We supply hire fleets and roadside contractors who mow banks too steep for a ridden machine. We want a remote-controlled tracked slope mower to sell to them.

1. Volume is 400 a year, at a middle price: cost matters, but a breakdown on a bank costs our customers more.
2. Cutting width is 685 mm. The operator must set the cutting height from his handset, at least from 40 to 110 mm.
3. It works on banks of up to 40 degrees, up, down and across, at 2 km/h or more uphill. It must stand still there when power fails.
4. It must manage 10 minutes of unbroken climbing at full slope.
5. The operator stands up to 150 m away. There must also be a stop control on the machine. The cutter stops within 5 s, and releasing the stop restarts nothing.
6. Tall grass must get in at the front, but stones must not fly out at front or rear.
7. To fit our trailers it may be 1,150 mm long, 1,250 mm wide and 700 mm high, closed up for travel.
8. Mass is 290 kg at most.
9. It must mow for an hour, far from mains power, and be ready again within ten minutes.
10. Our customers' chargers and hand tools are 24 V. The machine must accept the one and feed the other.
11. It lives outdoors, in rain and wet clippings. One person with hand tools must reach filters, batteries and cutting edges.
12. It will be built by a sheet-steel and welding shop. There is money for a few simple patterns or moulds, but none for press dies.

# The design

**What a 40 degree bank asks**

The pieces add up to an estimated 263 kg, against a specified 251 kg; I size with the higher figure. With rolling resistance at a tenth of the load on the ground, the climb takes 263 × 9.81 × (sin 40 + 0.1 cos 40) = 1,856 N. The sprocket has 11 teeth of 60 mm pitch, so its radius is 105 mm and each track needs 97 N m.

Across the bank, one track may carry the whole 2.6 kN. Its centre line is 85 mm outside the chassis plate, which makes 219 N m of twist.

**Where everything goes**

| Choice | Taken | Rejected, and why |
|---|---|---|
| Deck | Between the tracks | Ahead of them: 968 mm of track plus at least 693 mm of deck is 1,661 mm, against 1,150 |
| Sprocket | High, in a triangular track | At axle height: motor and brake reach 221 mm inboard, into the deck |
| Energy | Petrol engine and alternator | Battery alone: at full load the cutter takes 30.5 N m × 283 rad/s = 8.6 kWh in the hour, which can't be refilled in ten minutes without mains; a spare pack costs too much |
| Track drive | Electric gearmotors | Hydraulics: pressure hoses from an engine that moves with the deck |
| Cutter drive | Engine on the deck, in line with the spindle | Engine on the frame with a belt: 90 mm of lift puts the pulleys up to 45 mm out of line |

The machine comes out wider than long, which suits work across a slope.

**Getting up the bank**

Each motor gives 800 W at 3,000 rpm, or 2.55 N m. Through 45:1 at 93% that is 106 N m at 67 rpm, or 2.6 km/h. The peak of 245 N m is for turning. Spring-applied brakes set without current. Each must hold 2,580 × sin 40 × 0.105 / 2 = 87 N m at its sprocket; their torque is still to be specified.

At peak the track pulls 245 / 0.105 = 2.3 kN. I allow twice that on the sprocket, 4.7 kN. It sits 67.5 mm beyond the outer of two 6207 bearings, 70 mm apart, so that bearing sees 4.7 × 137.5 / 70 = 9.2 kN. The 30 mm shaft bends at its shoulder with 4,670 × 46 = 215 N m, or 94 MPa with the key's seat taken off. Torsion and the shoulder's notch add to that; the gearbox's maker must confirm it.

**Keeping the tracks on the frame**

The chassis sides are 5 mm S355. If a side slope put all its twist into the 156 mm wide rear leg, that would see 219,000 / (156 × 25 / 6) = 337 MPa, too near its yield of 355. So gussets stand on the beam caps, and a capped 40 × 70 mm torque box inside each plate leads the twist on to the electrical box's wall. The stress that remains, also at the front leg, which has no torque box, is still to be worked out.

There are no springs. Each beam is two 5 mm plates, stepped outward round twin middle wheels. The rear wheel stands 165 mm behind the chassis leg; with the whole weight on it, the 60 mm deep plates see 2,580 × 165 / 6,000 = 71 MPa. The rear hitch sockets sit 50 mm higher than the front ones, clear of the track. One wheel casting serves all eight places. The front axle slides in slots, pushed by an M12 bolt: 20 mm forward to tension the track, and back to change it.

**Lifting engine and cutter together**

Deck, engine and alternator weigh an estimated 112 kg. Four 132 mm levers, coupled front to rear, swing 20 degrees either side of level and give 2 × 132 × sin 20 = 90 mm. The actuators push on 146 mm cranks, so on the level each needs 1,100 × 132 / 146 / 2 = 497 N of its 3,000 N. Their screws are self-locking. The lift uses 99.9 of their 100 mm stroke, so the end switches must be set with care.

**Cutting, and stopping**

Governed to 2,700 rpm, the knife tips run at 97 m/s. A knife of about 0.31 kg, with its centre at 266 mm, pulls with 0.31 × 0.266 × 283² = 6.6 kN. A 16 mm spigot takes this, not the bolt's thread. Knives swing on their bolts and can be turned over.

A bought clutch-brake separates crank and cutter. Its 8 N m stops 0.09 kg m² in 0.09 × 283 / 8 = 3.2 s. A rubber coupling takes up the offset between crank and spindle. Three ribs and two stringers stiffen the 4 mm deck. Thirty chains, 24 mm apart, hang at each end and reach 30 mm below the knives. Where their 4 mm links hang edge-on, small stones could pass gaps of 24 − 4 = 20 mm. So a second row of 29 hangs staggered, 18 mm outside the first and too far from the knives to swing into them. Straight gaps between chains are then at most 12 − 4 = 8 mm, and between the outermost chains and the deck's skirts 362 − 350 = 12 mm, though two rows hold back more grass.

**Pieces for 400 machines a year**

| Family | Material | Process, and what it asks |
|---|---|---|
| Chassis sides, levers, lift lugs | S355, 5 and 8 mm | Laser; lever seats reamed |
| Beams, caps, gussets, deck and its ribs | S235, 4 and 5 mm | Laser, press brake, welding; the deck's ribs and stringers slot together |
| Cross tubes, posts, torque boxes | S235 box section | Sawn square |
| Body, console, hood, covers | DC01, 1.5 and 2 mm | Laser and press brake; the nose is rolled |
| Wheels, sprockets, spindle housing | Ductile iron | Sand cast with 2 degrees of draft, seats turned |
| Wheel and lift axles | Hardened shaft steel | Ground bar, tapped at the ends |
| Spindle, blade hub | C45 | Turned, with keyways |
| Knives; knife bolts | 450 HB wear steel; 42CrMo4 | Laser and ground; turned and hardened |
| Fuel tank | HDPE | Rotomoulded in one simple mould |

Bought parts include engine, gearmotors, tracks, actuators, clutch-brake, coupling, alternator, batteries, controller, bearings, latches and hinges.

**Leads that follow moving parts**

Two 12 V, 20 Ah batteries in series feed the drives through a 200 A fuse and contactor. The alternator gives 55 A at 28 V. The stop button's contacts hold in the relay that feeds the contactor's coil and all other relays, and only the start button restores it.

Leads to the deck are clipped to the tank tray and go on in free loops. The tightest has an estimated 40 mm to spare. The door's leads run along its hinge, so that opening it mostly twists them.

**Building and servicing it**

1. Press in the clinch nuts, then weld and paint the frame.
2. Fit gearmotors, lift, sprockets and wheels.
3. Raise the deck from below and pin it; lower the engine unit on to it from above.
4. Fit cutter, actuators and tracks.
5. Fit tank, electrics, hood, door and panels.

The hood opens 70 degrees over engine and filler, once the console lid is shut. The batteries come out through the rear door. The cutter comes off downward, for which the machine must stand on ramps.

**Against the brief**

| Need | Verdict |
|---|---|
| 1. Middle price | Not costed; parts and labour must be priced before release |
| 2. Cut 685 mm; height 40 to 110 mm | Met: 685 mm; 35 to 125 mm. The handset that sets it isn't in the model yet, and must be chosen |
| 3. 40 degrees at 2 km/h | To be tested: 106 N m against 97; 2.6 km/h; bumps, of which 159 mm tips it backward by calculation, or 128 mm as it starts off; grip, brake hold and the engine's oil supply on the slope, which its maker must confirm |
| 4. Ten minutes' climb | To be tested; estimated 20 minutes at 45 degrees |
| 5. 150 m; cutter stop in 5 s; no restart | Stop button fitted; range and restart logic to be tested; cutter stop met by calculation, 3.2 s, to be timed with a worn brake |
| 6. Thrown stones | To be tested, and the way in for tall grass too: two rows of chains leave straight gaps of 8 mm, and of 12 mm beside the skirts; under the chains 5 to 95 mm stays open, so they must hang lower if stones pass there |
| 7. Size | Met: about 1,051 × 1,098 × 625 mm, of 1,150 × 1,250 × 700 |
| 8. Mass 290 kg | Not shown: 251 kg specified, 263 kg estimated, under a tenth below the limit; to be weighed with a full tank |
| 9. One hour a fill | To be tested; the tank holds under 4.8 litres, and must grow if that is too little. Refilling is by can, and to be timed |
| 10. 24 V | Fitted: 10 A charging socket and two tool posts with a 30 A fuse; the buyer must say what plugs and currents he needs |
| 11. Weather; access | Weather to be tested; access to air filter (under the hood) and batteries (167 mm high, doorway 177 mm) met; changing knives on ramps, and the oil filter close to the right track motor, to be tested |
| 12. Tooling | Met: three casting patterns and one tank mould, no press dies |

These weak spots stay open:

- At 45 degrees the drive has almost nothing left, at 105 N m of 106.
- Nose up, the machine tips at about 52 degrees: its centre of mass is an estimated 290 mm up and 376 mm ahead of the rear axle. On a 40 degree bank, a bump of 748 × tan 12 = 159 mm under the front wheels still tips it. With 678 mm between front and rear wheels, in place of 748, it would tip at 47 degrees, and 678 × tan 7 = 83 mm would do it. Nose down it tips at 52 degrees too, and across the bank, by 460 / 290, at about 58. The buyer must say what bumps his banks have; for higher ones the mass must come down.
- At peak torque the tracks could lift the nose sooner. Beyond 30 degrees nose up, the control must therefore hold their joint forward torque to 212 N m, a limit still to be programmed. They then push with 212 / 0.105 = 2,020 N, and on the bank it takes 2,580 × cos 40 × 376 / 290 = 2,560 N to lift the nose. Over a bump it takes less: starting off with 2,020 − 1,856 = 164 N to spare acts like a bank of 42.7 degrees, and 748 × tan 9.7 = 128 mm then tips it.
- On a long climb the motors take up to 78 A and the alternator gives 55 A; the batteries make up the rest.
- The deck has only 4 mm to the chassis on each side, so welding distortion must be held.
- The welds round the torque boxes and the steps in the beams need inspection after the first endurance run.
- The clutch lead passes an estimated 10 mm from the clutch, and the engine harness can lean on the oil filter across a slope. Both need sleeves. The fuel hose, chafed through, could spill petrol on the hot engine, so from the tank tray to the carburettor it must run in a sleeve of glass fibre with a thick silicone coat, against heat and rubbing. No sleeve is in the model yet.

Two trials hold up release:

- Chains and tracks, on a bank: the chains must stop stones and let grass in, and the tracks must stay on wheels that stand 410 mm apart at the rear.
- Hose sleeve, over the full lift.

design.py (build123d, millimetres) builds the pieces and their assembly, and ends with product, the parts list, where each made piece names the folder of its shop programs. Its other words: bodies: what moves as one, the first standing still; joins: how the copies of a body hold; joints: a tree, each at 0 in the pose drawn; stops: copies that meet at the end of a range; loops: pins that close a linkage; couples: gears, screws, belts and cables; cables: drawn only; order: each copy with the way it comes from, and how far; show: about six seconds of the product at work; yearly: how many are made in a year; spec: the ratings, loads, sizes and flows of such a product; drives: what moves each axis; tools: tool points with their payload; unit: two parts of one bought reducer or screw. Part 1 of 5:

FILE: design.py
"""Radio-controlled tracked slope mower, 685 mm cut. The front is at -x, the left side at -y; the deck is raised."""

from functools import cache
from math import acos, asin, atan2, cos, degrees, hypot, pi, radians, sin, sqrt, tan

from build123d import *


SIDES = (-1, 1)  # left, right
PANEL, SKIN, PLATE = 1.5, 2, 5  # blue covers, black body, frame
CLEAR = {4: 4.5, 5: 5.5, 6: 6.6, 8: 9, 10: 11, 12: 13}  # clearance holes, by thread
CLINCH = {4: (5.4, 7.9, 2), 5: (6.4, 8.7, 2), 6: (8.7, 11, 4)}  # clinch nuts: hole, body, height

# Body
BODY_Y, BODY_TOP = 375, 520
RAIL_W, RAIL_LIP, RAIL_FRONT = 35, 30, -406
CHASSIS_Y, CHASSIS_TOP, CHASSIS_LOW = BODY_Y - PLATE, 312, 200
RECESS_TOP, RECESS_DEEP = 362, 12
TOWER = (62, 235)  # where the chassis rises to carry gearbox and actuator
CROSS_TUBE, TUBE_WALL, CROSS_TUBES = 30, 3, ((-370, 260), (360, 249))
POST_FOOT, ARM_END = 234, 280  # the tower's post and the arm that takes the actuator's thrust
TORQUE_BOX, TORQUE_BOX_AT = (40, 70), (233, 275)  # its section, and where it starts behind its cap
SOCKETS, SOCKET_W, SOCKET_H, SOCKET_DEEP, SOCKET_T = ((-362, 289), (451, 339)), 55, 46, 27, 4  # the rear ones clear the track
CHASSIS_SLIT = ((-283, 272), (-229, 272))
SIDE_PANEL = ((-391, 374), (-156, 374), (-58, 411), (306, 411), (306, 479), (-391, 479))
PANEL_SCREWS = ((-378, 384), (-178, 384), (48, 420), (270, 420))
HEX_PITCH, HEX_AF = 22.3, 18
HEX_ROWS = ((-336, 458, 17), (-302, 439, 14), (-291, 419.5, 10), (-280, 400, 7))  # first x, z, holes

# Nose: a leaning cylinder; places on it are (arc from the middle, height along its axis)
NOSE_R, NOSE_LEAN, NOSE_FOOT = 1000, 10.5, (-395, 236)
NOSE_BOLTS = ((145, 68), (145, 169))
GRILLE_PITCH, GRILLE_HOLE, GRILLE_ROWS = (22, 16.5), 11, (11, 12, 11, 12, 11, 10, 11, 10, 9)
LAMP_AT, LAMP_DEEP, LAMP_EARS = (270, 187), 20, 126
LAMP_SLOTS, TAIL_SLOTS = (12, 9.2, 5, 38), (18, 6.4, 3.6, 40)  # count, pitch, width, height
SLITS = (((180, 60), (356, 74)), ((180, 88), (356, 102)))
CAP_SLOPE, CAP_SIDE, CAP_TIP, CAP_SCREW = 18, 50, 125, (29, 362)
CAP_BAR, HOOD_BAR = (6, 43, 24), (20, 2, 600, 34)  # from, to, deep; side, wall, length, from the edge

# Hood, by its inner surface
HOOD_FRONT, HOOD_REAR, HOOD_Y, HOOD_Z = -399, 329, 336.5, 522.5
RIDGE_X, RIDGE_Y, RIDGE_Z = 21, 151, 623.5
HOOD_LIP, HOOD_OPEN = 511, 70
VENT_PITCH, VENT_ROW, VENT_LANES, VENT_SLOT, VENT_WEB = 80, 86, (9.5, 21, 32.5), 5, 5
HANDLE_SPAN, HANDLE_AT = 150, 42
HINGE_K, HINGE_T, HINGE_LEAF, HINGE_HOLE = 8, 2, 19, 12  # knuckle, leaf, leaf width, holes from the pin
BIG_HINGE, SMALL_HINGE = (50, 28), (30, 18)  # length, hole pitch
HOOD_HINGE_Y = 190
LATCH_PIN, LATCH_SCREW, KEEPER_SCREWS = (157, 362, 533), (20, 352), (53, 67)
STRUT_Y, STRUT_RISE, STRUT_LOW, STRUT_HIGH, STRUT_BRACKET_T = -327, 13, (-297, 501), (-41, 497), 4

# Rear box and console
BOX_FRONT, BOX_REAR, BOX_FLOOR, BOX_Y = 336, 480, 264, BODY_Y - SKIN
BOX_CHAMFER = (443, 478)
LEDGE_X, LEDGE_Z = 308, 505.5
DOOR_Y, DOOR_LOW, DOOR_TOP, DOOR_GAP, DOOR_HINGE_Y = 352, 286, 466, 1.5, 220
DOOR_STOP_Z = 452  # at the sides, so that the batteries and their strap pass
TAIL_LAMP, TAIL_EARS, PADDLE_Z, PADDLE_STUDS, ALARM_Z, ALARM_SCREWS = (226, 361), 134, 424, (61, 74), 334, (86, 78)
LID_X, LID_Y, LID_DEEP, LID_HIGH, LID_CHAMFER, LID_HINGES = 355, (-338, -48), 87, 38, 14, (-290, -103)
LID_OPEN, LID_MOST = 78, 91
POSTS_AT = ((421, -314), (387, -317))  # red, black
CHARGE_AT, BREAKER_AT, STICK_AT = (400, -275), (402, -222), (401, -113)
PUCK_AT, STOP_AT, BEACON_AT = (393, 19), (395, 135), (388, 290)
CHARGE_SCREWS, BREAKER_SCREWS, STICK_SCREWS, CAGE_SCREWS = 40, 56, (68, 88), 40
BREAKER_FRONT, STICK_PLATE, START_Y = (45, 36), (56, 122), 30
BATTERY, BATTERY_Y, BATTERY_STRAP_Z = (77, 181, 167), -144, 395  # 12 V 20 Ah block
GLANDS, CLIP_XS, CLIP_Z = ((-290, 478), (290, 478)), (200, 70, -200), 481
LINED_BAND, NYLON_BAND = (12, 2.3, 1.6, 5.3), (10, 1.2, 2.4, 4.4)  # P-clips: wide, the loop's wall, both legs, screw hole
P_CLIPS = {"Starter clip": (14, 14, LINED_BAND), "Harness clip": (12, 13.5, LINED_BAND), "Fuel line clip": (8, 12.5, LINED_BAND),
           "Door loom clip": (8, 12, NYLON_BAND), "Lamp lead clip": (4, 10, NYLON_BAND)}  # bore, from it to the screw, band
FLANGE_CLIP_AT, FUEL_CLIP_AT, FLOOR_CLIP_AT = (205, -14), (174, 136), (428, 288)  # their screws: in the tank tray's flanges and top, and in the box floor
PAD_T, PAD_SQUEEZED, STRAP_PLAY = 6, 4, 1  # sponge under the straps
FUSE_BLOCK_AT = (432, 130)  # on the box floor
DRAIN_D, DRAIN_AT = 8, (466, 361)  # rain that passes the door leaves by the floor's rear corners
CONTROLLER_AT, CONTROLLER_SCREWS = (150, 345), (136, 100)  # on the box wall
BOARD_AT, BOARD, BOARD_T, BOARD_HOLES, BOARD_RISE = (291, 362), (120, 150), 1.6, (110, 140), 10
SMALL_UNITS = {"Receiver": (-120, 452), "Fuse holder": (-25, 458), "Contactor": (110, 440), "Converter": (190, 440)}
BOARD_PLUGS = {"left lift": (-37, 66), "right lift": (-11, 66), "engine": (28, 66), "supply": (-47, 5), "clutch": (6, 3), "headlights": (24, 3), "converter": (44, 3), "contactor": (50, -22), "alarm": (50, -34),
               "stop": (-41, -67), "stick": (-22, -67), "receiver": (-5, -67), "controller": (8, -67), "beacon": (22, -67), "tail lamps": (38, -67)}
UNIT_SCREWS = 62

# Undercarriage
TRACK_Y, TRACK_W, TRACK_LINKS, TRACK_PITCH = 460, 150, 37, 60
CARCASS, TREAD = 13, 15
WHEEL_R, RIM_W, RIM_T, HUB_D, HUB_W, SPOKES, WHEEL_SHOULDER = 82, 20, 10, 62, 50, 5, 41
AXLE_Z, AXLE_D = WHEEL_R + CARCASS + TREAD, 20
FRONT_X, MIDDLE_X, REAR_X = -328, 10, 420
B6204, B6207, B6208 = (20, 47, 14), (35, 72, 17), (40, 80, 18)  # ball bearings
SPACER_BORE, SPACER_D, SHORT_SPACER, LONG_SPACER = 20.2, 27, 5, HUB_W - 2 * B6204[2]
FORK_T, FORK_REACH, SLOT_W, SLOT_BUSH = 3, 93, 22, (13, 21.5, 4)
TAKE_UP, SLOT_BACK, SHIM_T = 20, 61, 1  # the slot, before and behind the front axle; the shims beside each wheel set
WHEEL_SEAT, SPINDLE_SEAT = 46.98, 40.01  # N7 in the wheels, k5 on the blade hub
TWIN = (HUB_W + LONG_SPACER) / 2  # the middle wheels stand this far from the track's centre line
IDLER_HALF, MIDDLE_HALF = HUB_W / 2 + SHORT_SPACER + FORK_T, TWIN + HUB_W / 2 + SHORT_SPACER  # half of each wheel set
BEAM_IN, BULGE_IN, BULGE_HALF, BEAM_H, BEAM_NOSE = IDLER_HALF + SHIM_T, MIDDLE_HALF + SHIM_T, 95, 60, FRONT_X - 8  # the beams are welded on dummy axles
BEAM_TOP = AXLE_Z + BEAM_H / 2
FRONT_CAP, REAR_CAP, CAP_GAP, FORK_ROOM = (-205, -95), (115, 255), 54, -197  # the caps run on as flanges, a gap apart, to the idlers
FRONT_GUSSET_X, REAR_GUSSETS = -115, (122, 240)
TENSION_Z, TENSION_LUG_X, LUG_T, TENSION_SLEEVE, TENSION_BOLT = 160, -166, 8, (13, 21, 20), 110
SPROCKET_AT, SPROCKET_TEETH, SPROCKET_ROOT, SPROCKET_TIP = (160, 340), 11, 98, 108
SPROCKET_HUB, WASHER_SEAT = (-46, 4), 40  # the hub's ends, from the teeth's middle
MOTOR_RISE, GEAR_RATIO, GEARBOX_DEEP, GEARBOX_PCD, GEARBOX_PILOT, GEARBOX_NOSE = 68, 45, 58, 110, 84, 40
SHAFT_D, SHAFT_PLAY = 30, 0.02
KEY_W, KEY_H, KEY_SUNK, KEY_RISE = 8, 7, 4, 3.3  # DIN 6885 key, its seat in the shaft and its way in the hub
DRAFT = 2

# Deck, cutter and engine; heights on the spindle are from the deck's top
DECK_X, DECK_Y, DECK_TOP, DECK_T, SKIRT_Z, LIP_Z = (-468, 440), 366, 227, 4, 120, 160
CHAIN_Z, CHAIN_OUT, CHAIN_PITCH, CHAINS, CHAIN_ROD, CHAIN_SCREW_Z = 189, (16, 34), 24, 30, 6, 16  # two rows; the outer one is staggered, and has one chain less
CHAIN_BAR_Y = DECK_Y - 6
CHAIN_ROD_L = 2 * (CHAIN_BAR_Y + 8)
CHAIN_SCREWS = [k * 7 * CHAIN_PITCH for k in range(-2, 3)]
CRANK_X, CRANK_D, CRANK_L, CRANK_KEY, UNF = -10, 25.4, 80, 6.35, 11.11  # SAE J609 engine shaft: 1 x 3-5/32 inch, 1/4 inch key, tapped 7/16-20 UNF
CUT, KNIFE_PIVOT, KNIFE_T, KNIFE_W, KNIFE_BEVEL, CARRIER_T = 685, 200, 5, 64, 25, 6  # cutter
KNIFE_LAND, KNIFE_RUN_OUT, KNIFE_HEAD, KNIFE_SPIGOT, KNIFE_BOLT_END = 0.3, 30, (36, 3.5), 16, 32  # the bolt's head: across flats, thick
RIB_DEEP, RIB_SET = 50, 110  # a grid under the deck, this far from the spindle, frames the engine's posts
HOUSING_D, HOUSING_FLANGE, HOUSING_T, HOUSING_PCD, HOUSING_SHOULDER, HOUSING_TOP = 142, 184, 10, 162, 72, -0.5
BELL_R, BELL_FLOOR, BELL_WALL, BOSS_D, BOSS_Z, LIP_D = 65, -31, 7, 98, (-84, -46), 88
UPPER_BEARING, LOWER_BEARING, HUB_Z, HUB_R, HUB_T, HUB_BOLTS, COLLAR_D = -48, -75, -90.5, 42.5, 14, 31, 50
SPINDLE_D, SPINDLE_HEAD, SPINDLE_RECESS, SPINDLE_KEY_Z, SPINDLE_KEY_L = 25, (-28, -2), (36, -21), -56, 40
COUPLING, COUPLING_Z, COUPLING_PINS, COUPLING_SEAT = (60, 120, 28), -13, 48, 49  # bore, outside, width; its middle; radii of its pins and of its screws' heads
POST_AF, POST_H, POST_HOLE, ENGINE_PLATE_T = 27, 74, 10.5, 6
ENGINE_FACE = POST_H + ENGINE_PLATE_T
ENGINE_PCD, STAY_R, STAY_SLEEVE, OUTER_POST = 254, 128, (8.4, 16, 36), 340  # SAE J609 10 inch bolt circle
TAIL_PIPE, TAIL_PIPE_D, BAFFLE_SCREWS = (-222, -190), 28, 48  # from the crank
BELT_Z, CRANK_PULLEY, ALTERNATOR_PULLEY, BELT_CENTRES = 63, 125, 75, 257  # section A
ALTERNATOR_ANGLE, ALTERNATOR_EARS = 130, 68
ALTERNATOR_H, COVER_TAP, COVER_TAP_AT = 122, 11, (-15, -26)  # to the top of its cover, which is tapped M5 for a harness clip
TANK_X, TANK_Y, TANK_Z, TANK_WALL, FILLER_AT, FILLER_D = (168, 304), 120, (330, 500), 4, (210, -62), 50
FILLER_H, FILLER_HOLE, OUTLET_D, TANK_FLUTES = 24, 44, 13, (205, 50)  # the flutes stand at this x in the sides and this y in the front
STRAP_X, STRAP_W, STRAP_SUNK, STRAP_FOOT, TRAY_Y = 267, 30, 3, 137, 160

# Lift
PIVOTS = ((-312, 270), (170, 250))
ARM, TIE_CRANK, PUSH_CRANK, LIFT_SWING = 132, 85, 146, 20  # 90 mm of lift
LEVER_Y, LEVER_T, LINK_T, LIFT_TUBE = 295, 8, 5, 30
ACTUATOR_IN, ACTUATOR_STROKE = 270, 100

# Worked out from the sizes above
ADD, CUT_AWAY = Mode.ADD, Mode.SUBTRACT
UP, DOWN, REAR, FRONT, LEFT, RIGHT = (0, 0, 1), (0, 0, -1), (1, 0, 0), (-1, 0, 0), (0, -1, 0), (0, 1, 0)
HERE, FLIP = Location(), Rot(180, 0, 0)


def polar(r, angle, about=(0, 0)):
    return about[0] + r * cos(radians(angle)), about[1] + r * sin(radians(angle))


def at(point, z=UP, x=None):
    """A place: the piece's origin at point, its z (and x) along the given ways."""
    return Location(Plane(origin=point, z_dir=z, x_dir=x if x is not None else REAR if abs(Vector(z).X) < 0.9 else RIGHT))


def outward(x, y, z, side):
    """A place on the given side whose z points away from the machine's middle and whose y points up."""
    return at((x, side * y, z), (0, side, 0), (-side, 0, 0))


def swung(point, axis, angle):
    return axis.position + (point - axis.position).rotate(axis, angle)


def inward(x, y, z, side):
    return outward(x, y, z, side) * FLIP


def grid(a, b, centre=(0, 0)):
    return [(centre[0] + i * a / 2, centre[1] + j * b / 2) for i in SIDES for j in SIDES]


ARM_TIPS = [polar(ARM, LIFT_SWING, p) for p in PIVOTS]
TIE_PINS = [polar(TIE_CRANK, 90 + LIFT_SWING, p) for p in PIVOTS]
PUSH_PIN = polar(PUSH_CRANK, 90 + LIFT_SWING, PIVOTS[0])
ANCHOR_PIN = (PUSH_PIN[0] + ACTUATOR_IN + ACTUATOR_STROKE, PUSH_PIN[1])
LIFT_STROKE = 2 * PUSH_CRANK * sin(radians(LIFT_SWING))
POST_TOP = round(ANCHOR_PIN[1] + CROSS_TUBE / 2)
ALTERNATOR_AT = polar(BELT_CENTRES, ALTERNATOR_ANGLE)
ENGINE_FEET = [polar(ENGINE_PCD / 2, 45 + 90 * k) for k in range(4)]
ENGINE_POSTS = ENGINE_FEET + [polar(OUTER_POST, ALTERNATOR_ANGLE)]  # one under each foot, and one beyond the alternator
ALTERNATOR_BOLTS = [polar(ALTERNATOR_EARS, ALTERNATOR_ANGLE + 90 * s, ALTERNATOR_AT) for s in SIDES]
HOUSING_BOLTS = [polar(HOUSING_PCD / 2, 90 * k) for k in range(4)]
BAFFLE_HOLES = [(TAIL_PIPE[0], TAIL_PIPE[1] + s * BAFFLE_SCREWS) for s in SIDES]
RIB_XS = (ARM_TIPS[0][0] - CRANK_X, RIB_SET, ARM_TIPS[1][0] - CRANK_X)
GEARBOX_BOLTS = [polar(GEARBOX_PCD / 2, 45 + 90 * k) for k in range(4)]
CAGE_BOLTS = [polar(CAGE_SCREWS, a, BEACON_AT) for a in (45, 135, 225, 315)]
CHAIN_PLACES = [(x, (k - (CHAINS - 1 - row) / 2) * CHAIN_PITCH) for row, x in enumerate(CHAIN_OUT) for k in range(CHAINS - row)]
BATTERY_SCREWS = [(BATTERY_Y + s * (BATTERY[1] + 17), BATTERY_STRAP_Z) for s in SIDES]
UNIT_HOLES = grid(*CONTROLLER_SCREWS, CONTROLLER_AT) + [(y + s * UNIT_SCREWS / 2, z) for y, z in SMALL_UNITS.values() for s in SIDES]
CONSOLE_NUTS = [(CHARGE_AT[0] + s * CHARGE_SCREWS / 2, CHARGE_AT[1]) for s in SIDES] + CAGE_BOLTS
FUSE_BLOCK_HOLES = [(FUSE_BLOCK_AT[0], FUSE_BLOCK_AT[1] + s * UNIT_SCREWS / 2) for s in SIDES]
FLOOR_HOLES = [*FUSE_BLOCK_HOLES, FLOOR_CLIP_AT]
CONSOLE_HOLES = [(BREAKER_AT[0], BREAKER_AT[1] + s * BREAKER_SCREWS / 2) for s in SIDES] + grid(*STICK_SCREWS, STICK_AT)

# The hood's faces: x across, y uphill, z outward
FRONT_SLOPE, REAR_SLOPE = atan2(RIDGE_Z - HOOD_Z, RIDGE_X - HOOD_FRONT), atan2(RIDGE_Z - HOOD_Z, HOOD_REAR - RIDGE_X)
SIDE_SLOPE = atan2(RIDGE_Z - HOOD_Z, HOOD_Y - RIDGE_Y)
FRONT_FACE = Plane((HOOD_FRONT, 0, HOOD_Z), (0, -1, 0), (-sin(FRONT_SLOPE), 0, cos(FRONT_SLOPE)))
REAR_FACE = Plane((HOOD_REAR, 0, HOOD_Z), (0, 1, 0), (sin(REAR_SLOPE), 0, cos(REAR_SLOPE)))
LEFT_FACE = Plane((0, -HOOD_Y, HOOD_Z), REAR, (0, -sin(SIDE_SLOPE), cos(SIDE_SLOPE)))
HINGE_SET = HINGE_K / 2 - HINGE_T  # from a hinge's pin to its leaves
HOOD_PIN = FRONT_FACE.from_local_coords((0, -1, HINGE_SET))
CAP_NORMAL = Vector(-sin(radians(CAP_SLOPE)), 0, cos(radians(CAP_SLOPE)))
CAP_FACE = Plane(HOOD_PIN - CAP_NORMAL * HINGE_SET, (0, 1, 0), CAP_NORMAL)  # the cap's underside, y forward
LATCH_ON_FACE = LEFT_FACE.to_local_coords(Vector(LATCH_PIN[0], -LATCH_PIN[1], LATCH_PIN[2]))
STRUT_TOP = Vector(STRUT_HIGH[0], STRUT_Y, STRUT_HIGH[1])
STRUT_FOOT = Vector(STRUT_LOW[0], STRUT_Y, STRUT_LOW[1])
STRUT_SHUT = (STRUT_TOP - STRUT_FOOT).length
STRUT_OPEN = (swung(STRUT_TOP, Axis(HOOD_PIN, (0, -1, 0)), HOOD_OPEN) - STRUT_FOOT).length

LID_PIN = Vector(LID_X, sum(LID_Y) / 2, BODY_TOP + HINGE_K / 2)
NOSE_UP = Vector(-sin(radians(NOSE_LEAN)), 0, cos(radians(NOSE_LEAN)))
NOSE_BACK = Vector(NOSE_UP.Z, 0, -NOSE_UP.X)
NOSE_AXIS = Plane(Vector(NOSE_FOOT[0], 0, NOSE_FOOT[1]) + NOSE_BACK * sqrt(NOSE_R**2 - BODY_Y**2), NOSE_BACK, NOSE_UP)


def on_nose(arc, height, depth=0):
    """The plane that touches the nose there, depth under its outer face: x toward +y, y up, z inward."""
    a = arc / NOSE_R
    normal = NOSE_BACK * cos(a) - Vector(0, sin(a), 0)
    return Plane(NOSE_AXIS.origin + NOSE_UP * height - normal * (NOSE_R - depth), NOSE_UP.cross(normal), normal)


def nose_edge(z):
    """Where the sides end, just inside the nose."""
    return NOSE_FOOT[0] + SKIN + 0.05 - (z - NOSE_FOOT[1]) * tan(radians(NOSE_LEAN)), z


# Features that many pieces use


def face(corners):
    """A polygon; a corner given as (x, y, r) is rounded."""
    shape = Face(Wire.make_polygon([c[:2] for c in corners]))
    for x, y, r in (c for c in corners if len(c) > 2 and c[2]):
        shape = shape.fillet_2d(r, [min(shape.vertices(), key=lambda v: hypot(v.X - x, v.Y - y))])
    return shape if shape.normal_at().Z > 0 else -shape


def strip(points, t, r=None):
    """The section of a sheet bent along this middle line, with inside radius r (its thickness if not given)."""
    r = r or t
    ways = [atan2(b[1] - a[1], b[0] - a[0]) for a, b in zip(points, points[1:])]
    left, right = [], []
    for (x, y), before, after in zip(points, ways[:1] + ways, ways + ways[-1:]):
        turn = (after - before + pi) % (2 * pi) - pi
        for side, edge in ((1, left), (-1, right)):
            reach, way = side * t / 2 / cos(turn / 2), before + turn / 2
            edge.append((x - reach * sin(way), y + reach * cos(way), 0 if not turn else r if side * turn > 0 else r + t))
    return face(left + right[::-1])


def link(a, ra, b, rb):
    """Two circles and the tangents between them."""
    way, spread = degrees(atan2(b[1] - a[1], b[0] - a[0])), degrees(acos((ra - rb) / hypot(b[0] - a[0], b[1] - a[1])))
    ends = [(polar(ra, way + spread, a), polar(ra, way + 180, a), polar(ra, way - spread, a)), (polar(rb, way - spread, b), polar(rb, way, b), polar(rb, way + spread, b))]
    return Face(Wire([Edge.make_three_point_arc(*ends[0]), Edge.make_line(ends[0][2], ends[1][0]), Edge.make_three_point_arc(*ends[1]), Edge.make_line(ends[1][2], ends[0][0])]))


def holes(d, places):
    """Round holes in the open sketch."""
    with Locations(*places):
        Circle(d / 2, mode=CUT_AWAY)


def pad(plane, shape, amount, mode=ADD, both=False):
    """Extrudes a face, laid on the plane, along the plane's normal."""
    extrude(plane * shape, amount, dir=plane.z_dir, both=both, mode=mode)


def turn(profile, mode=ADD, place=HERE):
    """Revolves a profile of (radius, height) about z."""
    add(place * Solid.revolve(Plane.XZ * face(profile), 360, Axis.Z), mode=mode)


def rod(d, start, end, mode=ADD):
    """A cylinder between two points."""
    way = Vector(end) - Vector(start)
    add(Solid.make_cylinder(d / 2, way.length, Plane(Vector(start), z_dir=way)), mode=mode)


def rounds(d, z0, z1, places=((0, 0),), mode=ADD):
    """Upright cylinders."""
    add([Solid.make_cylinder(d / 2, z1 - z0, Plane((x, y, z0))) for x, y in places], mode=mode)


def block(x, y, z, r=0, mode=ADD):
    """A box between three pairs of limits, its upright edges rounded by r."""
    pad(Plane.XY.offset(z[0]), face([(x[0], y[0], r), (x[1], y[0], r), (x[1], y[1], r), (x[0], y[1], r)]), z[1] - z[0], mode)


def span(size, middle=0):
    return middle - size / 2, middle + size / 2


def hexagon(af, z0, z1, mode=ADD):
    pad(Plane.XY.offset(z0), face([polar(af / sqrt(3), 60 * k) for k in range(6)]), z1 - z0, mode)


def fold(plane, a, b, t, angle):
    """Bends the sheet that lies on the plane, left of a to b, downward with a radius of t. Gives the flange's plane: x from b to a, y away from the bend."""
    a, b, n = plane.from_local_coords(a), plane.from_local_coords(b), plane.z_dir
    axis = Axis(a - n * t, b - a)
    add(Solid.revolve(Face(Wire.make_polygon([a, b, b + n * t, a + n * t])), angle, axis))
    return Plane(swung(b, axis, angle), a - b, n.rotate(axis, angle))


def drafted(corners, half, centre=None):
    """What a window or notch takes out of a casting that is parted at z = 0: it widens to both sides by the draft."""
    middle = face(corners)
    centre = Vector(centre or middle.center())
    grow = 1 + half * tan(radians(DRAFT)) / middle.outer_wire().distance_to(centre)
    return [Solid.make_loft([middle.outer_wire(), Pos(0, 0, s * half) * face([(*tuple(centre + (Vector(c[:2]) - centre) * grow)[:2], c[2] * grow) for c in corners]).outer_wire()], ruled=True) for s in SIDES]


def tapped(d, pitch, face_z, way, depth, drilled):
    """A blind tapped hole on the axis, with the drill's point."""
    core = round(d - pitch + 0.01, 1) / 2
    turn([(r, face_z + way * z) for r, z in ((0, 0), (d / 2, 0), (d / 2, depth), (core, depth), (core, drilled), (0, drilled + core * tan(radians(20))))], CUT_AWAY)


def keyway(bore, z0, z1, width=KEY_W, rise=KEY_RISE):
    """The broached keyway of a hub, toward +x."""
    block((0, bore / 2 + rise), span(width), (z0, z1), mode=CUT_AWAY)


def key_seat(d, z, length, width=KEY_W, sunk=KEY_SUNK):
    """The milled seat of a round-ended key in a shaft, toward +x."""
    with BuildSketch(Plane.YZ.offset(d / 2 - sunk)) as seat:
        with Locations((0, z)):
            SlotOverall(length, width, rotation=90)
    extrude(seat.sketch, 2 * sunk, mode=CUT_AWAY)


# The welded frame


@cache
def make_chassis_side():
    leg_z, motor_z = BEAM_TOP - 8, SPROCKET_AT[1] + MOTOR_RISE
    with BuildPart() as side:
        with BuildSketch(Plane.XZ):
            add(face([
                nose_edge(CHASSIS_TOP), nose_edge(NOSE_FOOT[1]), (-370, CHASSIS_LOW, 25),
                (FRONT_CAP[0] - 30, CHASSIS_LOW, 20), (FRONT_CAP[0] - 8, leg_z, 5), (FRONT_CAP[1] + 8, leg_z, 5), (FRONT_CAP[1] + 25, CHASSIS_LOW - 20, 20),
                (REAR_CAP[0] - 25, CHASSIS_LOW - 20, 20), (REAR_CAP[0] - 8, leg_z, 5), (REAR_CAP[1] + 8, leg_z, 5), (REAR_CAP[1] + 35, CHASSIS_LOW + 20, 20),
                (385, CHASSIS_LOW + 20, 10), (385, BOX_FLOOR), (BOX_FRONT, BOX_FLOOR), (BOX_FRONT, CHASSIS_TOP), (TOWER[1], CHASSIS_TOP),
                (TOWER[1], motor_z, 3), (TOWER[0] + CROSS_TUBE + 4, motor_z, 3), (TOWER[0] + CROSS_TUBE + 4, POST_TOP + 4, 3), (TOWER[0], POST_TOP + 4, 3), (TOWER[0], CHASSIS_TOP)]))
            holes(GEARBOX_PILOT + 0.4, [SPROCKET_AT])
            holes(CLEAR[10], [(SPROCKET_AT[0] + x, SPROCKET_AT[1] + z) for x, z in GEARBOX_BOLTS])
            holes(LIFT_BUSH[0] + 0.3, PIVOTS)
            add(link(CHASSIS_SLIT[0], 2.5, CHASSIS_SLIT[1], 2.5), mode=CUT_AWAY)
        extrude(amount=PLATE / 2, both=True)
    return side.part


def box_tube(wide, high, wall, length):
    """Along y, about its middle."""
    with BuildPart() as tube:
        with BuildSketch(Plane.XZ):
            RectangleRounded(wide, high, wall + 1)
            RectangleRounded(wide - 2 * wall, high - 2 * wall, 1, mode=CUT_AWAY)
        extrude(amount=length / 2, both=True)
    return tube.part


POST_L, ARM_L, TORQUE_BOX_L = POST_TOP - POST_FOOT, CHASSIS_Y - CROSS_TUBE - ARM_END, BOX_FRONT - TORQUE_BOX_AT[0]


@cache
def make_cross_tube():
    return box_tube(CROSS_TUBE, CROSS_TUBE, TUBE_WALL, 2 * CHASSIS_Y)


@cache
def make_tower_post():
    """Takes the actuator's offset thrust as torsion, and the overhung sprocket's pull as bending."""
    return box_tube(CROSS_TUBE, CROSS_TUBE, TUBE_WALL, POST_L)


@cache
def make_anchor_arm():
    return box_tube(CROSS_TUBE, CROSS_TUBE, TUBE_WALL, ARM_L)


@cache
def make_torque_box():
    """Leads the outboard track's moment from the gussets into the box wall."""
    return box_tube(*TORQUE_BOX, TUBE_WALL, TORQUE_BOX_L)


@cache
def make_torque_box_cap():
    """Welded to box and chassis without a break; it keeps the box's end square where the gusset twists it."""
    with BuildPart() as cap:
        with BuildSketch(Plane.YZ):
            RectangleRounded(*TORQUE_BOX, TUBE_WALL + 1)
        extrude(amount=-PLATE)
    return cap.part


@cache
def make_beam_plate():
    """One side of a track beam, joggled round the middle wheels; turned over, it is the other side."""
    near, far, r = BEAM_IN + PLATE / 2, BULGE_IN + PLATE / 2, BEAM_H / 2
    x0, x1 = span(2 * BULGE_HALF, MIDDLE_X)
    with BuildPart() as plate:
        pad(Plane.XY, strip([(BEAM_NOSE - r - 5, near), (x0, near), (x0, far), (x1, far), (x1, near), (REAR_X + r + 5, near)], PLATE), r, both=True)
        with BuildSketch(Plane.XZ):
            add(link((BEAM_NOSE, 0), r, (REAR_X, 0), r))
            add(link((FRONT_X - TAKE_UP, 0), SLOT_W / 2, (FRONT_X + SLOT_BACK, 0), SLOT_W / 2), mode=CUT_AWAY)  # the front axle slides here
            holes(CLEAR[12], [(MIDDLE_X, 0), (REAR_X, 0)])
        extrude(amount=-2 * far, mode=Mode.INTERSECT)
    return plate.part


def beam_cap(closed, step, fork, tip):
    """About the track's centre line; it reaches to the chassis at -y from closed to step, and is open for the idler from fork to tip. Turned over, it suits the other side."""
    chassis, edge, gap = BODY_Y - TRACK_Y, BEAM_IN + PLATE, CAP_GAP / 2
    with BuildPart() as cap:
        pad(Plane.XY, face([(closed, chassis, 3), (closed, edge, 3), (tip, edge, 3), (tip, gap, 3), (fork, gap, 3), (fork, -gap, 3), (tip, -gap, 3), (tip, -edge, 3), (step, -edge, 3), (step, chassis, 3)]), PLATE / 2, both=True)
    return cap.part


@cache
def make_front_cap():
    """Its flanges hold the fork's legs down against the tension bolt's offset thrust."""
    return beam_cap(FRONT_CAP[1], FRONT_CAP[0], FORK_ROOM, BEAM_NOSE)


@cache
def make_rear_cap():
    return beam_cap(REAR_CAP[0], REAR_CAP[1], REAR_X - 95, REAR_X)


def gusset(foot, height):
    with BuildPart() as web:
        pad(Plane.YZ, face([(8, 0), (foot, 0), (foot, 8), (8, height), (0, height), (0, 8)]), PLATE / 2, both=True)
    return web.part


@cache
def make_front_gusset():
    return gusset(55, 120)


@cache
def make_rear_gusset():
    return gusset(105, 135)


@cache
def make_tension_lug():
    eye = TENSION_Z - BEAM_TOP - PLATE
    with BuildPart() as lug:
        with BuildSketch(Plane.YZ):
            add(face([(-20, 0), (20, 0), (20, eye + 19, 12), (-20, eye + 19, 12)]))
            holes(CLEAR[12], [(0, eye)])
        extrude(amount=LUG_T / 2, both=True)
    return lug.part


@cache
def make_hitch_socket():
    x, y = (SOCKET_W - SOCKET_T) / 2, SOCKET_DEEP - SOCKET_T / 2
    with BuildPart() as socket:
        pad(Plane.XY, strip([(-x, 0), (-x, y), (x, y), (x, 0)], SOCKET_T), SOCKET_H / 2, both=True)
        rod(CLEAR[10], (0, 0, 0), (0, SOCKET_DEEP, 0), CUT_AWAY)
    return socket.part


@cache
def make_actuator_eye():
    back, half = TOWER[0] - ANCHOR_PIN[0], 13
    with BuildPart() as eye:
        with BuildSketch(Plane.XZ):
            Circle(half)
            add(face([(0, -half), (back, -half), (back, half), (0, half)]))
            holes(10.3, [(0, 0)])
        extrude(amount=LINK_T / 2, both=True)
    return eye.part


# The body, welded to the frame


@cache
def make_left_side():
    """Top rail, window and long recess in one folded sheet; its outer face is at y = 0."""
    m, lip_y, foot = SKIN / 2, RAIL_W - SKIN / 2, CHASSIS_TOP + 0.45
    under_rail = BODY_TOP - 2 * SKIN - 0.5
    corner = CAP_FACE.from_local_coords((0, CAP_SIDE - 4))
    (x0, z0), (x1, _), (x2, z2), (x3, _), (_, z3), _ = SIDE_PANEL
    with BuildPart() as side:
        section = strip([(lip_y, BODY_TOP - RAIL_LIP), (lip_y, BODY_TOP - m), (m, BODY_TOP - m), (m, RECESS_TOP), (m + RECESS_DEEP, (RECESS_TOP + foot) / 2), (m, foot)], SKIN)
        pad(Plane.YZ.offset(-460), section, 460 + BOX_FRONT)
        with BuildSketch(Plane.XZ):
            slope_x = corner.X + (under_rail - corner.Z) / tan(radians(CAP_SLOPE))
            add(face([(-470, 300), nose_edge(300), nose_edge(corner.Z), (slope_x, under_rail), (RAIL_FRONT, under_rail), (RAIL_FRONT, 530), (-470, 530)]))
            add(face([(x0 + 8, z0 + 17, 4), (x1, z0 + 17), (x2 - 10, z2 + 17), (TOWER[0], z2 + 17), (TOWER[0], 300), (TOWER[1], 300), (TOWER[1], z2 + 17), (x3 - 8, z2 + 17, 4), (x3 - 8, z3 - 8, 4), (x0 + 8, z3 - 8, 4)]))
            with Locations(*PANEL_SCREWS):
                Circle(CLINCH[5][0] / 2)
        extrude(amount=-RAIL_W, mode=CUT_AWAY)
        block((-470, RAIL_FRONT), (RAIL_W / 2, RAIL_W), (BODY_TOP - RAIL_LIP, BODY_TOP), mode=CUT_AWAY)
        rounds(CLINCH[4][0], BODY_TOP - SKIN, BODY_TOP, [(LATCH_PIN[0] + s * LATCH_SCREW[0], BODY_Y - LATCH_SCREW[1]) for s in SIDES], CUT_AWAY)
        rod(6, (STRUT_LOW[0], RAIL_W - SKIN, STRUT_LOW[1]), (STRUT_LOW[0], RAIL_W, STRUT_LOW[1]), CUT_AWAY)  # clinch stud
    return side.part


@cache
def make_right_side():
    with BuildPart() as side:
        add(make_left_side())
        mirror(about=Plane.XZ, mode=Mode.REPLACE)
    return side.part


@cache
def make_nose():
    half = degrees(asin(BODY_Y / NOSE_R))
    rim = Edge.make_three_point_arc(*[NOSE_AXIS.from_local_coords((*polar(NOSE_R, 180 + a), -30)) for a in (-half, 0, half)])
    outer = Face.extrude(rim, NOSE_UP * 360).split(Plane.XY.offset(NOSE_FOOT[1])).split(CAP_FACE, Keep.BOTTOM).faces()[0]
    sense = -1 if outer.normal_at().X < 0 else 1
    slots, pitch, *slot = LAMP_SLOTS
    cuts = [(((k - (count - 1) / 2) * GRILLE_PITCH[0], NOSE_BOLTS[0][1] + row * GRILLE_PITCH[1]), Face(Wire.make_circle(GRILLE_HOLE / 2))) for row, count in enumerate(GRILLE_ROWS) for k in range(count)]
    for s in SIDES:
        cuts += [((s * arc, h), Face(Wire.make_circle(CLEAR[6] / 2))) for arc, h in NOSE_BOLTS]
        cuts += [((s * LAMP_AT[0] + (k - (slots - 1) / 2) * pitch, LAMP_AT[1]), Face.make_rect(*slot)) for k in range(slots)]
        for (a0, h0), (a1, h1) in SLITS:
            end = (s * (a1 - a0) / 2, (h1 - h0) / 2)
            cuts.append(((s * (a0 + a1) / 2, (h0 + h1) / 2), link((-end[0], -end[1]), 2.25, end, 2.25)))
    with BuildPart() as nose:
        add(Solid.thicken(outer, sense * SKIN))
        add([Solid.extrude(on_nose(*place, -2) * shape, on_nose(*place).z_dir * 12) for place, shape in cuts], mode=CUT_AWAY)
    return nose.part


@cache
def make_cap_bar():
    """An angle from side to side; the hood's hinges lie on it, under the cap, and are screwed into it."""
    (near, far, deep), m = CAP_BAR, PLATE / 2
    with BuildPart() as bar:
        pad(Plane.YZ, strip([(near, -m), (far - m, -m), (far - m, -deep)], PLATE), BOX_Y, both=True)
        for s in SIDES:
            block(span(2 * RAIL_W + 4, s * BODY_Y), (0, 14), (-PLATE, 0), mode=CUT_AWAY)  # clear of the rails
        rounds(5, -PLATE, 0, [(s * CAP_SCREW[1], CAP_SCREW[0]) for s in SIDES], CUT_AWAY)  # M5
        rounds(4, -PLATE, 0, [(i * HOOD_HINGE_Y + j * BIG_HINGE[1] / 2, HINGE_HOLE) for i in SIDES for j in SIDES], CUT_AWAY)  # M4
    return bar.part


@cache
def make_console():
    """Hood ledge, console top and the frame of the rear door in one folded sheet."""
    m, ledge_y = SKIN / 2, BODY_Y - RAIL_W - 1
    step_x = BOX_FRONT - SKIN - m
    with BuildPart() as console:
        section = strip([(LEDGE_X, LEDGE_Z - m), (step_x, LEDGE_Z - m), (step_x, BODY_TOP - m), (BOX_CHAMFER[0] - 0.5, BODY_TOP - m), (BOX_REAR - m, BOX_CHAMFER[1] - 0.5), (BOX_REAR - m, BOX_FLOOR)], SKIN)
        pad(Plane.XZ, section, BOX_Y, both=True)
        with BuildSketch(Plane.XY.offset(LEDGE_Z - SKIN)):
            for s in SIDES:
                add(face([(LEDGE_X, s * ledge_y), (BOX_FRONT + 2, s * ledge_y), (BOX_FRONT + 2, s * (ledge_y + 2)), (BOX_FRONT, s * (ledge_y + 2)), (BOX_FRONT, s * BODY_Y), (LEDGE_X, s * BODY_Y)]))
            lid_screws = [(LID_X - HINGE_HOLE, y + s * SMALL_HINGE[1] / 2) for y in LID_HINGES for s in SIDES]
            for d, places in ((12.3, [*POSTS_AT, PUCK_AT, BEACON_AT]), (22.3, [STOP_AT, CHARGE_AT]), (CLINCH[4][0], CONSOLE_NUTS), (CLEAR[4], CONSOLE_HOLES + lid_screws)):
                with Locations(*places):
                    Circle(d / 2)
            for place, (long, wide) in ((BREAKER_AT, BREAKER_FRONT), (STICK_AT, STICK_PLATE)):
                with Locations(place):
                    Rectangle(long + 0.6, wide + 0.6)
        extrude(amount=BODY_TOP - LEDGE_Z + SKIN, mode=CUT_AWAY)
        with BuildSketch(Plane.YZ.offset(BOX_REAR)):
            with Locations((0, (DOOR_LOW + DOOR_TOP) / 2)):
                RectangleRounded(2 * (DOOR_Y + DOOR_GAP), DOOR_TOP - DOOR_LOW + 2 * DOOR_GAP, 3)
            with Locations(*[(s * DOOR_HINGE_Y, DOOR_LOW) for s in SIDES]):
                Rectangle(BIG_HINGE[0] + 1, HINGE_K + 1)
                with Locations(*[(s * BIG_HINGE[1] / 2, -HINGE_HOLE) for s in SIDES]):
                    Circle(CLEAR[4] / 2)
        extrude(amount=-SKIN, mode=CUT_AWAY)
    return console.part


@cache
def make_box_wall():
    """Front wall and floor of the electrical box."""
    x, z = BOX_FRONT + SKIN / 2, BOX_FLOOR + SKIN / 2
    with BuildPart() as wall:
        pad(Plane.XZ, strip([(x, BODY_TOP - SKIN), (x, z), (BOX_REAR - SKIN, z)], SKIN), BOX_Y, both=True)
        with BuildSketch(Plane.YZ.offset(BOX_FRONT)):
            for d, places in ((40.4, GLANDS), (CLINCH[4][0], UNIT_HOLES), (CLINCH[6][0], BATTERY_SCREWS), (4.2, grid(*BOARD_HOLES, BOARD_AT))):
                with Locations(*places):
                    Circle(d / 2)
        extrude(amount=SKIN, mode=CUT_AWAY)
        rounds(CLINCH[4][0], BOX_FLOOR, BOX_FLOOR + SKIN, FLOOR_HOLES, CUT_AWAY)
        rounds(DRAIN_D, BOX_FLOOR, BOX_FLOOR + SKIN, [(DRAIN_AT[0], s * DRAIN_AT[1]) for s in SIDES], CUT_AWAY)
    return wall.part


@cache
def make_box_side():
    with BuildPart() as side:
        pad(Plane.XZ, face([(BOX_FRONT, BOX_FLOOR), (BOX_REAR, BOX_FLOOR), (BOX_REAR, BOX_CHAMFER[1], 2 * SKIN), (BOX_CHAMFER[0], BODY_TOP, 2 * SKIN), (BOX_FRONT, BODY_TOP)]), SKIN / 2, both=True)
    return side.part


@cache
def make_door_stop():
    with BuildPart() as stop:
        block(span(24), span(16), (0, SKIN), 2)
    return stop.part


@cache
def make_tank_tray():
    y, front = TRAY_Y - SKIN / 2, TANK_X[0] - 4
    with BuildPart() as tray:
        pad(Plane.YZ.offset(front), strip([(-y, -50), (-y, -SKIN / 2), (y, -SKIN / 2), (y, -50)], SKIN), BOX_FRONT - front)
        pad(Plane.XZ, face([(front, -18), (front, -50), (BOX_FRONT - 30, -50)]), TRAY_Y, CUT_AWAY, both=True)
        rounds(CLINCH[6][0], -SKIN, 0, [(STRAP_X, s * STRAP_FOOT) for s in SIDES], CUT_AWAY)
        rounds(CLINCH[5][0], -SKIN, 0, [FUEL_CLIP_AT], CUT_AWAY)
        rod(CLINCH[5][0], *[(FLANGE_CLIP_AT[0], s * TRAY_Y, FLANGE_CLIP_AT[1]) for s in SIDES], CUT_AWAY)
    return tray.part


# Covers


@cache
def make_side_panel():
    with BuildPart() as panel:
        with BuildSketch(Plane.XZ):
            add(face([(*corner, 3) for corner in SIDE_PANEL]))
            with Locations((SPROCKET_AT[0], SPROCKET_AT[1] + MOTOR_RISE)):
                Circle(59, mode=CUT_AWAY)  # round the gearbox
            with Locations(*[(x + k * HEX_PITCH, z) for x, z, count in HEX_ROWS for k in range(count)]):
                RegularPolygon(HEX_AF / 2, 6, major_radius=False, rotation=30, mode=CUT_AWAY)
            holes(CLEAR[5], PANEL_SCREWS)
        extrude(amount=PANEL / 2, both=True)
    return panel.part


def hinge_seats(places, set_in=0):
    """Notches for the knuckles and holes for the leaves of the large hinges, along the open sketch's x axis."""
    with Locations(*[(x, -set_in) for x in places]):
        Rectangle(BIG_HINGE[0] + 1, HINGE_K + 1, mode=CUT_AWAY)
        holes(CLEAR[4], [(s * BIG_HINGE[1] / 2, HINGE_HOLE) for s in SIDES])

@cache
def make_nose_cap():
    y = BODY_Y + 1
    with BuildPart() as cap:
        with BuildSketch():
            with BuildLine():
                Polyline((-y, CAP_SIDE), (-y, 1), (y, 1), (y, CAP_SIDE))
                ThreePointArc((y, CAP_SIDE), (0, CAP_TIP), (-y, CAP_SIDE))
            make_face()
            hinge_seats((-HOOD_HINGE_Y, HOOD_HINGE_Y))
            holes(CLEAR[5], [(s * CAP_SCREW[1], CAP_SCREW[0]) for s in SIDES])
        extrude(amount=PANEL)
    return cap.part


def vents(cells, flip=1):
    """Slotted hexagons: for each (x, y, rhombi), three slots in each of its rhombi."""
    edge, stretch = VENT_PITCH / sqrt(3), VENT_ROW / (VENT_PITCH * sqrt(3) / 2)
    slots = []
    for x, y, rhombi in cells:
        for a in (radians(120 * k) for k in rhombi):
            for lane in VENT_LANES:
                corners = [(-u, u / sqrt(3) - v) for u, v in ((lane - VENT_SLOT / 2, VENT_WEB), (lane + VENT_SLOT / 2, VENT_WEB), (lane + VENT_SLOT / 2, edge - VENT_WEB), (lane - VENT_SLOT / 2, edge - VENT_WEB))]
                slots.append(face([(flip * (x + u * cos(a) - v * sin(a)), y + stretch * (u * sin(a) + v * cos(a))) for u, v in corners]))
    return slots


def vent_row(count, y):
    return [((k - (count - 1) / 2) * VENT_PITCH, y, (0, 1, 2)) for k in range(count)]


@cache
def make_hood_top():
    ridge, lip = FRONT_SLOPE + REAR_SLOPE, pi / 2 - REAR_SLOPE
    front, rear = (RIDGE_Z - HOOD_Z) / sin(FRONT_SLOPE), (RIDGE_Z - HOOD_Z) / sin(REAR_SLOPE)
    ridge_set, lip_set = PANEL * tan(ridge / 2), PANEL * tan(lip / 2)
    lip_y = HOOD_Y - (HOOD_Y - RIDGE_Y) * lip_set / rear
    front_y, rear_y = 122, 135  # the lowest row of vents on each face
    with BuildPart() as hood:
        with BuildSketch(FRONT_FACE):
            add(face([(-HOOD_Y, 0), (HOOD_Y, 0), (RIDGE_Y, front - ridge_set), (-RIDGE_Y, front - ridge_set)]))
            ends = [(2.5 * VENT_PITCH, front_y + VENT_ROW, (0,)), (-2.5 * VENT_PITCH, front_y + VENT_ROW, (1,))]
            add(vents(vent_row(5, front_y) + vent_row(4, front_y + VENT_ROW) + ends + vent_row(3, front_y + 2 * VENT_ROW), -1), mode=CUT_AWAY)
            hinge_seats((-HOOD_HINGE_Y, HOOD_HINGE_Y), 1)
        extrude(amount=PANEL)
        fold(FRONT_FACE, (RIDGE_Y, front - ridge_set), (-RIDGE_Y, front - ridge_set), PANEL, degrees(ridge))
        with BuildSketch(REAR_FACE):
            add(face([(-lip_y, lip_set), (lip_y, lip_set), (RIDGE_Y, rear - ridge_set), (-RIDGE_Y, rear - ridge_set)]))
            add(vents(vent_row(5, rear_y) + vent_row(4, rear_y + VENT_ROW)), mode=CUT_AWAY)
            holes(CLEAR[5], [(s * HANDLE_SPAN / 2, HANDLE_AT) for s in SIDES])
        extrude(amount=PANEL)
        down = fold(REAR_FACE, (-lip_y, lip_set), (lip_y, lip_set), PANEL, degrees(lip))
        pad(down, face([(0, 0), (2 * lip_y, 0), (2 * lip_y, HOOD_Z - HOOD_LIP - lip_set), (0, HOOD_Z - HOOD_LIP - lip_set)]), PANEL)
    return hood.part


@cache
def make_hood_left():
    lip, high = pi / 2 - SIDE_SLOPE, (RIDGE_Z - HOOD_Z) / sin(SIDE_SLOPE)
    lip_set = PANEL * tan(lip / 2)
    x0, x1 = (x + (RIDGE_X - x) * lip_set / high for x in (HOOD_FRONT, HOOD_REAR))
    with BuildPart() as facet:
        with BuildSketch(LEFT_FACE):
            add(face([(x0, lip_set), (x1, lip_set), (RIDGE_X, high, 2)]))
            holes(CLEAR[4], [(LATCH_PIN[0], LATCH_ON_FACE.Y + d) for d in KEEPER_SCREWS])
        extrude(amount=PANEL)
        down = fold(LEFT_FACE, (x0, lip_set), (x1, lip_set), PANEL, degrees(lip))
        deep = HOOD_Z - HOOD_LIP - lip_set
        pad(down, face([(0, 0), (x1 - x0, 0), (x1 - x0, deep, 2), (0, deep, 2)]), PANEL)
    return facet.part


@cache
def make_hood_right():
    with BuildPart() as facet:
        add(make_hood_left())
        mirror(about=Plane.XZ, mode=Mode.REPLACE)
    return facet.part


@cache
def make_hood_bar():
    """Leads the hinges' load to the hood's folded sides."""
    side, wall, length, _ = HOOD_BAR
    return box_tube(side, side, wall, length)


@cache
def make_strut_bracket():
    top = HOOD_Z + (HOOD_Y + STRUT_Y + STRUT_RISE) * tan(SIDE_SLOPE) - STRUT_HIGH[1]
    with BuildPart() as bracket:
        with BuildSketch(Plane.XZ):
            add(face([(-12, -12, 8), (12, -12, 8), (35, top), (-35, top)]))
            holes(CLEAR[6], [(0, 0)])
        extrude(amount=-STRUT_BRACKET_T)
    return bracket.part


def lid_section(inset):
    """The shut lid's outline round its hinge pin, inset from the outside."""
    k = HINGE_K / 2
    slant = inset * tan(radians(22.5))
    return [(k + inset, -k), (k + inset, LID_HIGH - inset), (LID_DEEP - LID_CHAMFER - slant, LID_HIGH - inset), (LID_DEEP - inset, LID_HIGH - LID_CHAMFER - slant), (LID_DEEP - inset, -k)]


@cache
def make_lid():
    k = HINGE_K / 2
    with BuildPart() as lid:
        pad(Plane.XZ, strip(lid_section(PANEL / 2), PANEL), (LID_Y[1] - LID_Y[0]) / 2 - PANEL, both=True)
        pad(Plane.YZ.offset(LID_DEEP), face([(-42, -k), (-2, -k), (-6, 1), (-38, 1)]), -PANEL, CUT_AWAY)  # finger notch
        for y in (y - LID_PIN.Y + s * SMALL_HINGE[1] / 2 for y in LID_HINGES for s in SIDES):
            rod(CLEAR[4], (k, y, HINGE_HOLE), (k + PANEL, y, HINGE_HOLE), CUT_AWAY)
    return lid.part


@cache
def make_lid_end():
    with BuildPart() as end:
        pad(Plane.XZ, face([(x, z, 2 * PANEL * (z > 0)) for x, z in lid_section(0)]), PANEL / 2, both=True)
    return end.part


@cache
def make_door():
    """Seen from behind, with its hinge line on x and its outer face at z = 0."""
    high = DOOR_TOP - DOOR_LOW
    with BuildPart() as door:
        with BuildSketch():
            add(face([(-DOOR_Y, DOOR_GAP, 2), (DOOR_Y, DOOR_GAP, 2), (DOOR_Y, high, 2), (-DOOR_Y, high, 2)]))
            hinge_seats((-DOOR_HINGE_Y, DOOR_HINGE_Y))
            with Locations(*[(s * TAIL_LAMP[0], TAIL_LAMP[1] - DOOR_LOW) for s in SIDES]):
                with GridLocations(TAIL_SLOTS[1], 0, TAIL_SLOTS[0], 1):
                    Rectangle(*TAIL_SLOTS[2:], mode=CUT_AWAY)
                holes(4, [(s * TAIL_EARS / 2, 0) for s in SIDES])  # clinch studs
            with Locations((0, PADDLE_Z - DOOR_LOW)):
                RectangleRounded(54.4, 66.4, 3, mode=CUT_AWAY)
                holes(CLEAR[4], grid(*PADDLE_STUDS))
            holes(4, grid(*ALARM_SCREWS, (0, ALARM_Z - DOOR_LOW)))
        extrude(amount=-SKIN)
    return door.part


LAMP_TURN = (LAMP_AT[0] - NOSE_BOLTS[0][0]) / NOSE_R


def lamp_seat(side):
    """Where a headlight lies on its bracket, square to the nose."""
    return Location((0, 0, NOSE_R - SKIN), (0, -side * degrees(LAMP_TURN), 0)) * Pos(0, LAMP_AT[1], SKIN + LAMP_DEEP + 4 - NOSE_R)


@cache
def make_right_lamp_bracket():
    m, step = SKIN / 2, 17
    end = (lamp_seat(1) * Pos(LAMP_EARS / 2 + 10, 0, m)).position
    with BuildPart() as bracket:
        section = strip([(-12, m), (step, m), (step, end.Z - (end.X - step) * tan(LAMP_TURN)), (end.X, end.Z)], SKIN)
        pad(Plane.XZ.offset(-LAMP_AT[1]), section, 30, both=True)
        block((-12, step - 6), (NOSE_BOLTS[0][1] - 12, LAMP_AT[1]), (0, SKIN))
        rounds(CLEAR[6], 0, SKIN, [(0, h) for _, h in NOSE_BOLTS], CUT_AWAY)
        for s in SIDES:
            rod(CLINCH[4][0], *[(lamp_seat(1) * Pos(s * LAMP_EARS / 2, 0, z)).position for z in (-1, SKIN + 1)], CUT_AWAY)
    return bracket.part


@cache
def make_left_lamp_bracket():
    with BuildPart() as bracket:
        add(make_right_lamp_bracket())
        mirror(about=Plane.YZ, mode=Mode.REPLACE)
    return bracket.part


def hat_strap(half, high, t, width, hole):
    """A strap over something 2 x half wide, with a screw in each foot."""
    y, foot = half + t / 2, hole + 11
    with BuildPart() as strap:
        pad(Plane.YZ, strip([(-foot, t / 2), (-y, t / 2), (-y, high + t / 2), (y, high + t / 2), (y, t / 2), (foot, t / 2)], t), width / 2, both=True)
        rounds(CLEAR[6], 0, t, [(0, s * hole) for s in SIDES], CUT_AWAY)
    return strap.part


@cache
def make_tank_strap():
    return hat_strap(TANK_Y - STRAP_SUNK + STRAP_PLAY, TANK_Z[1] - TANK_Z[0] - STRAP_SUNK + PAD_SQUEEZED, SKIN, STRAP_W, STRAP_FOOT)


@cache
def make_battery_strap():
    """Round both batteries, with a hook over the top of each."""
    deep, long, high = (size + PAD_SQUEEZED for size in BATTERY)
    top = BATTERY_STRAP_Z - BOX_FLOOR - SKIN - high - SKIN / 2
    with BuildPart() as strap:
        add(hat_strap(long, deep, SKIN, STRAP_W, BATTERY_SCREWS[1][0] - BATTERY_Y))
        for s in SIDES:
            pad(Plane.XZ.offset(s * long / 2), strip([(0, deep + SKIN / 2), (top, deep + SKIN / 2), (top, deep - 26)], SKIN), STRAP_W / 2, both=True)
    return strap.part


def tank_body(inset=0):
    """The tank's outside, or with inset the room in it; it stands on z = 0, and the strap lies in a groove round it."""
    high, corner = TANK_Z[1] - TANK_Z[0], 14
    floor, deep = STRAP_W / 2 + 0.5 + inset * tan(radians(15)), STRAP_SUNK + inset
    rim = floor + (deep + 1) / tan(radians(30))
    with BuildPart() as body:
        block((TANK_X[0] + inset, TANK_X[1] - inset), span(2 * (TANK_Y - inset)), (inset, high - inset))
        fillet(body.edges(), corner - inset)
        with BuildLine(Plane.YZ.offset(STRAP_X)):
            FilletPolyline((-TANK_Y, -5), (-TANK_Y, high), (TANK_Y, high), (TANK_Y, -5), radius=corner)
        sweep(Pos(STRAP_X, -TANK_Y, -5) * face([(-rim, -1), (rim, -1), (floor, deep, inset), (-floor, deep, inset)]), mode=CUT_AWAY)
        rounds(20 + 2 * inset, 0, high, [p for s in SIDES for p in ((TANK_FLUTES[0], s * (TANK_Y + 7)), (TANK_X[0] - 7, s * TANK_FLUTES[1]))], CUT_AWAY)
    return body.part


TANK_OUTLET = (TANK_X[0], 0, (TANK_Z[1] - TANK_Z[0]) / 2)  # from here the weighted hose reaches every corner
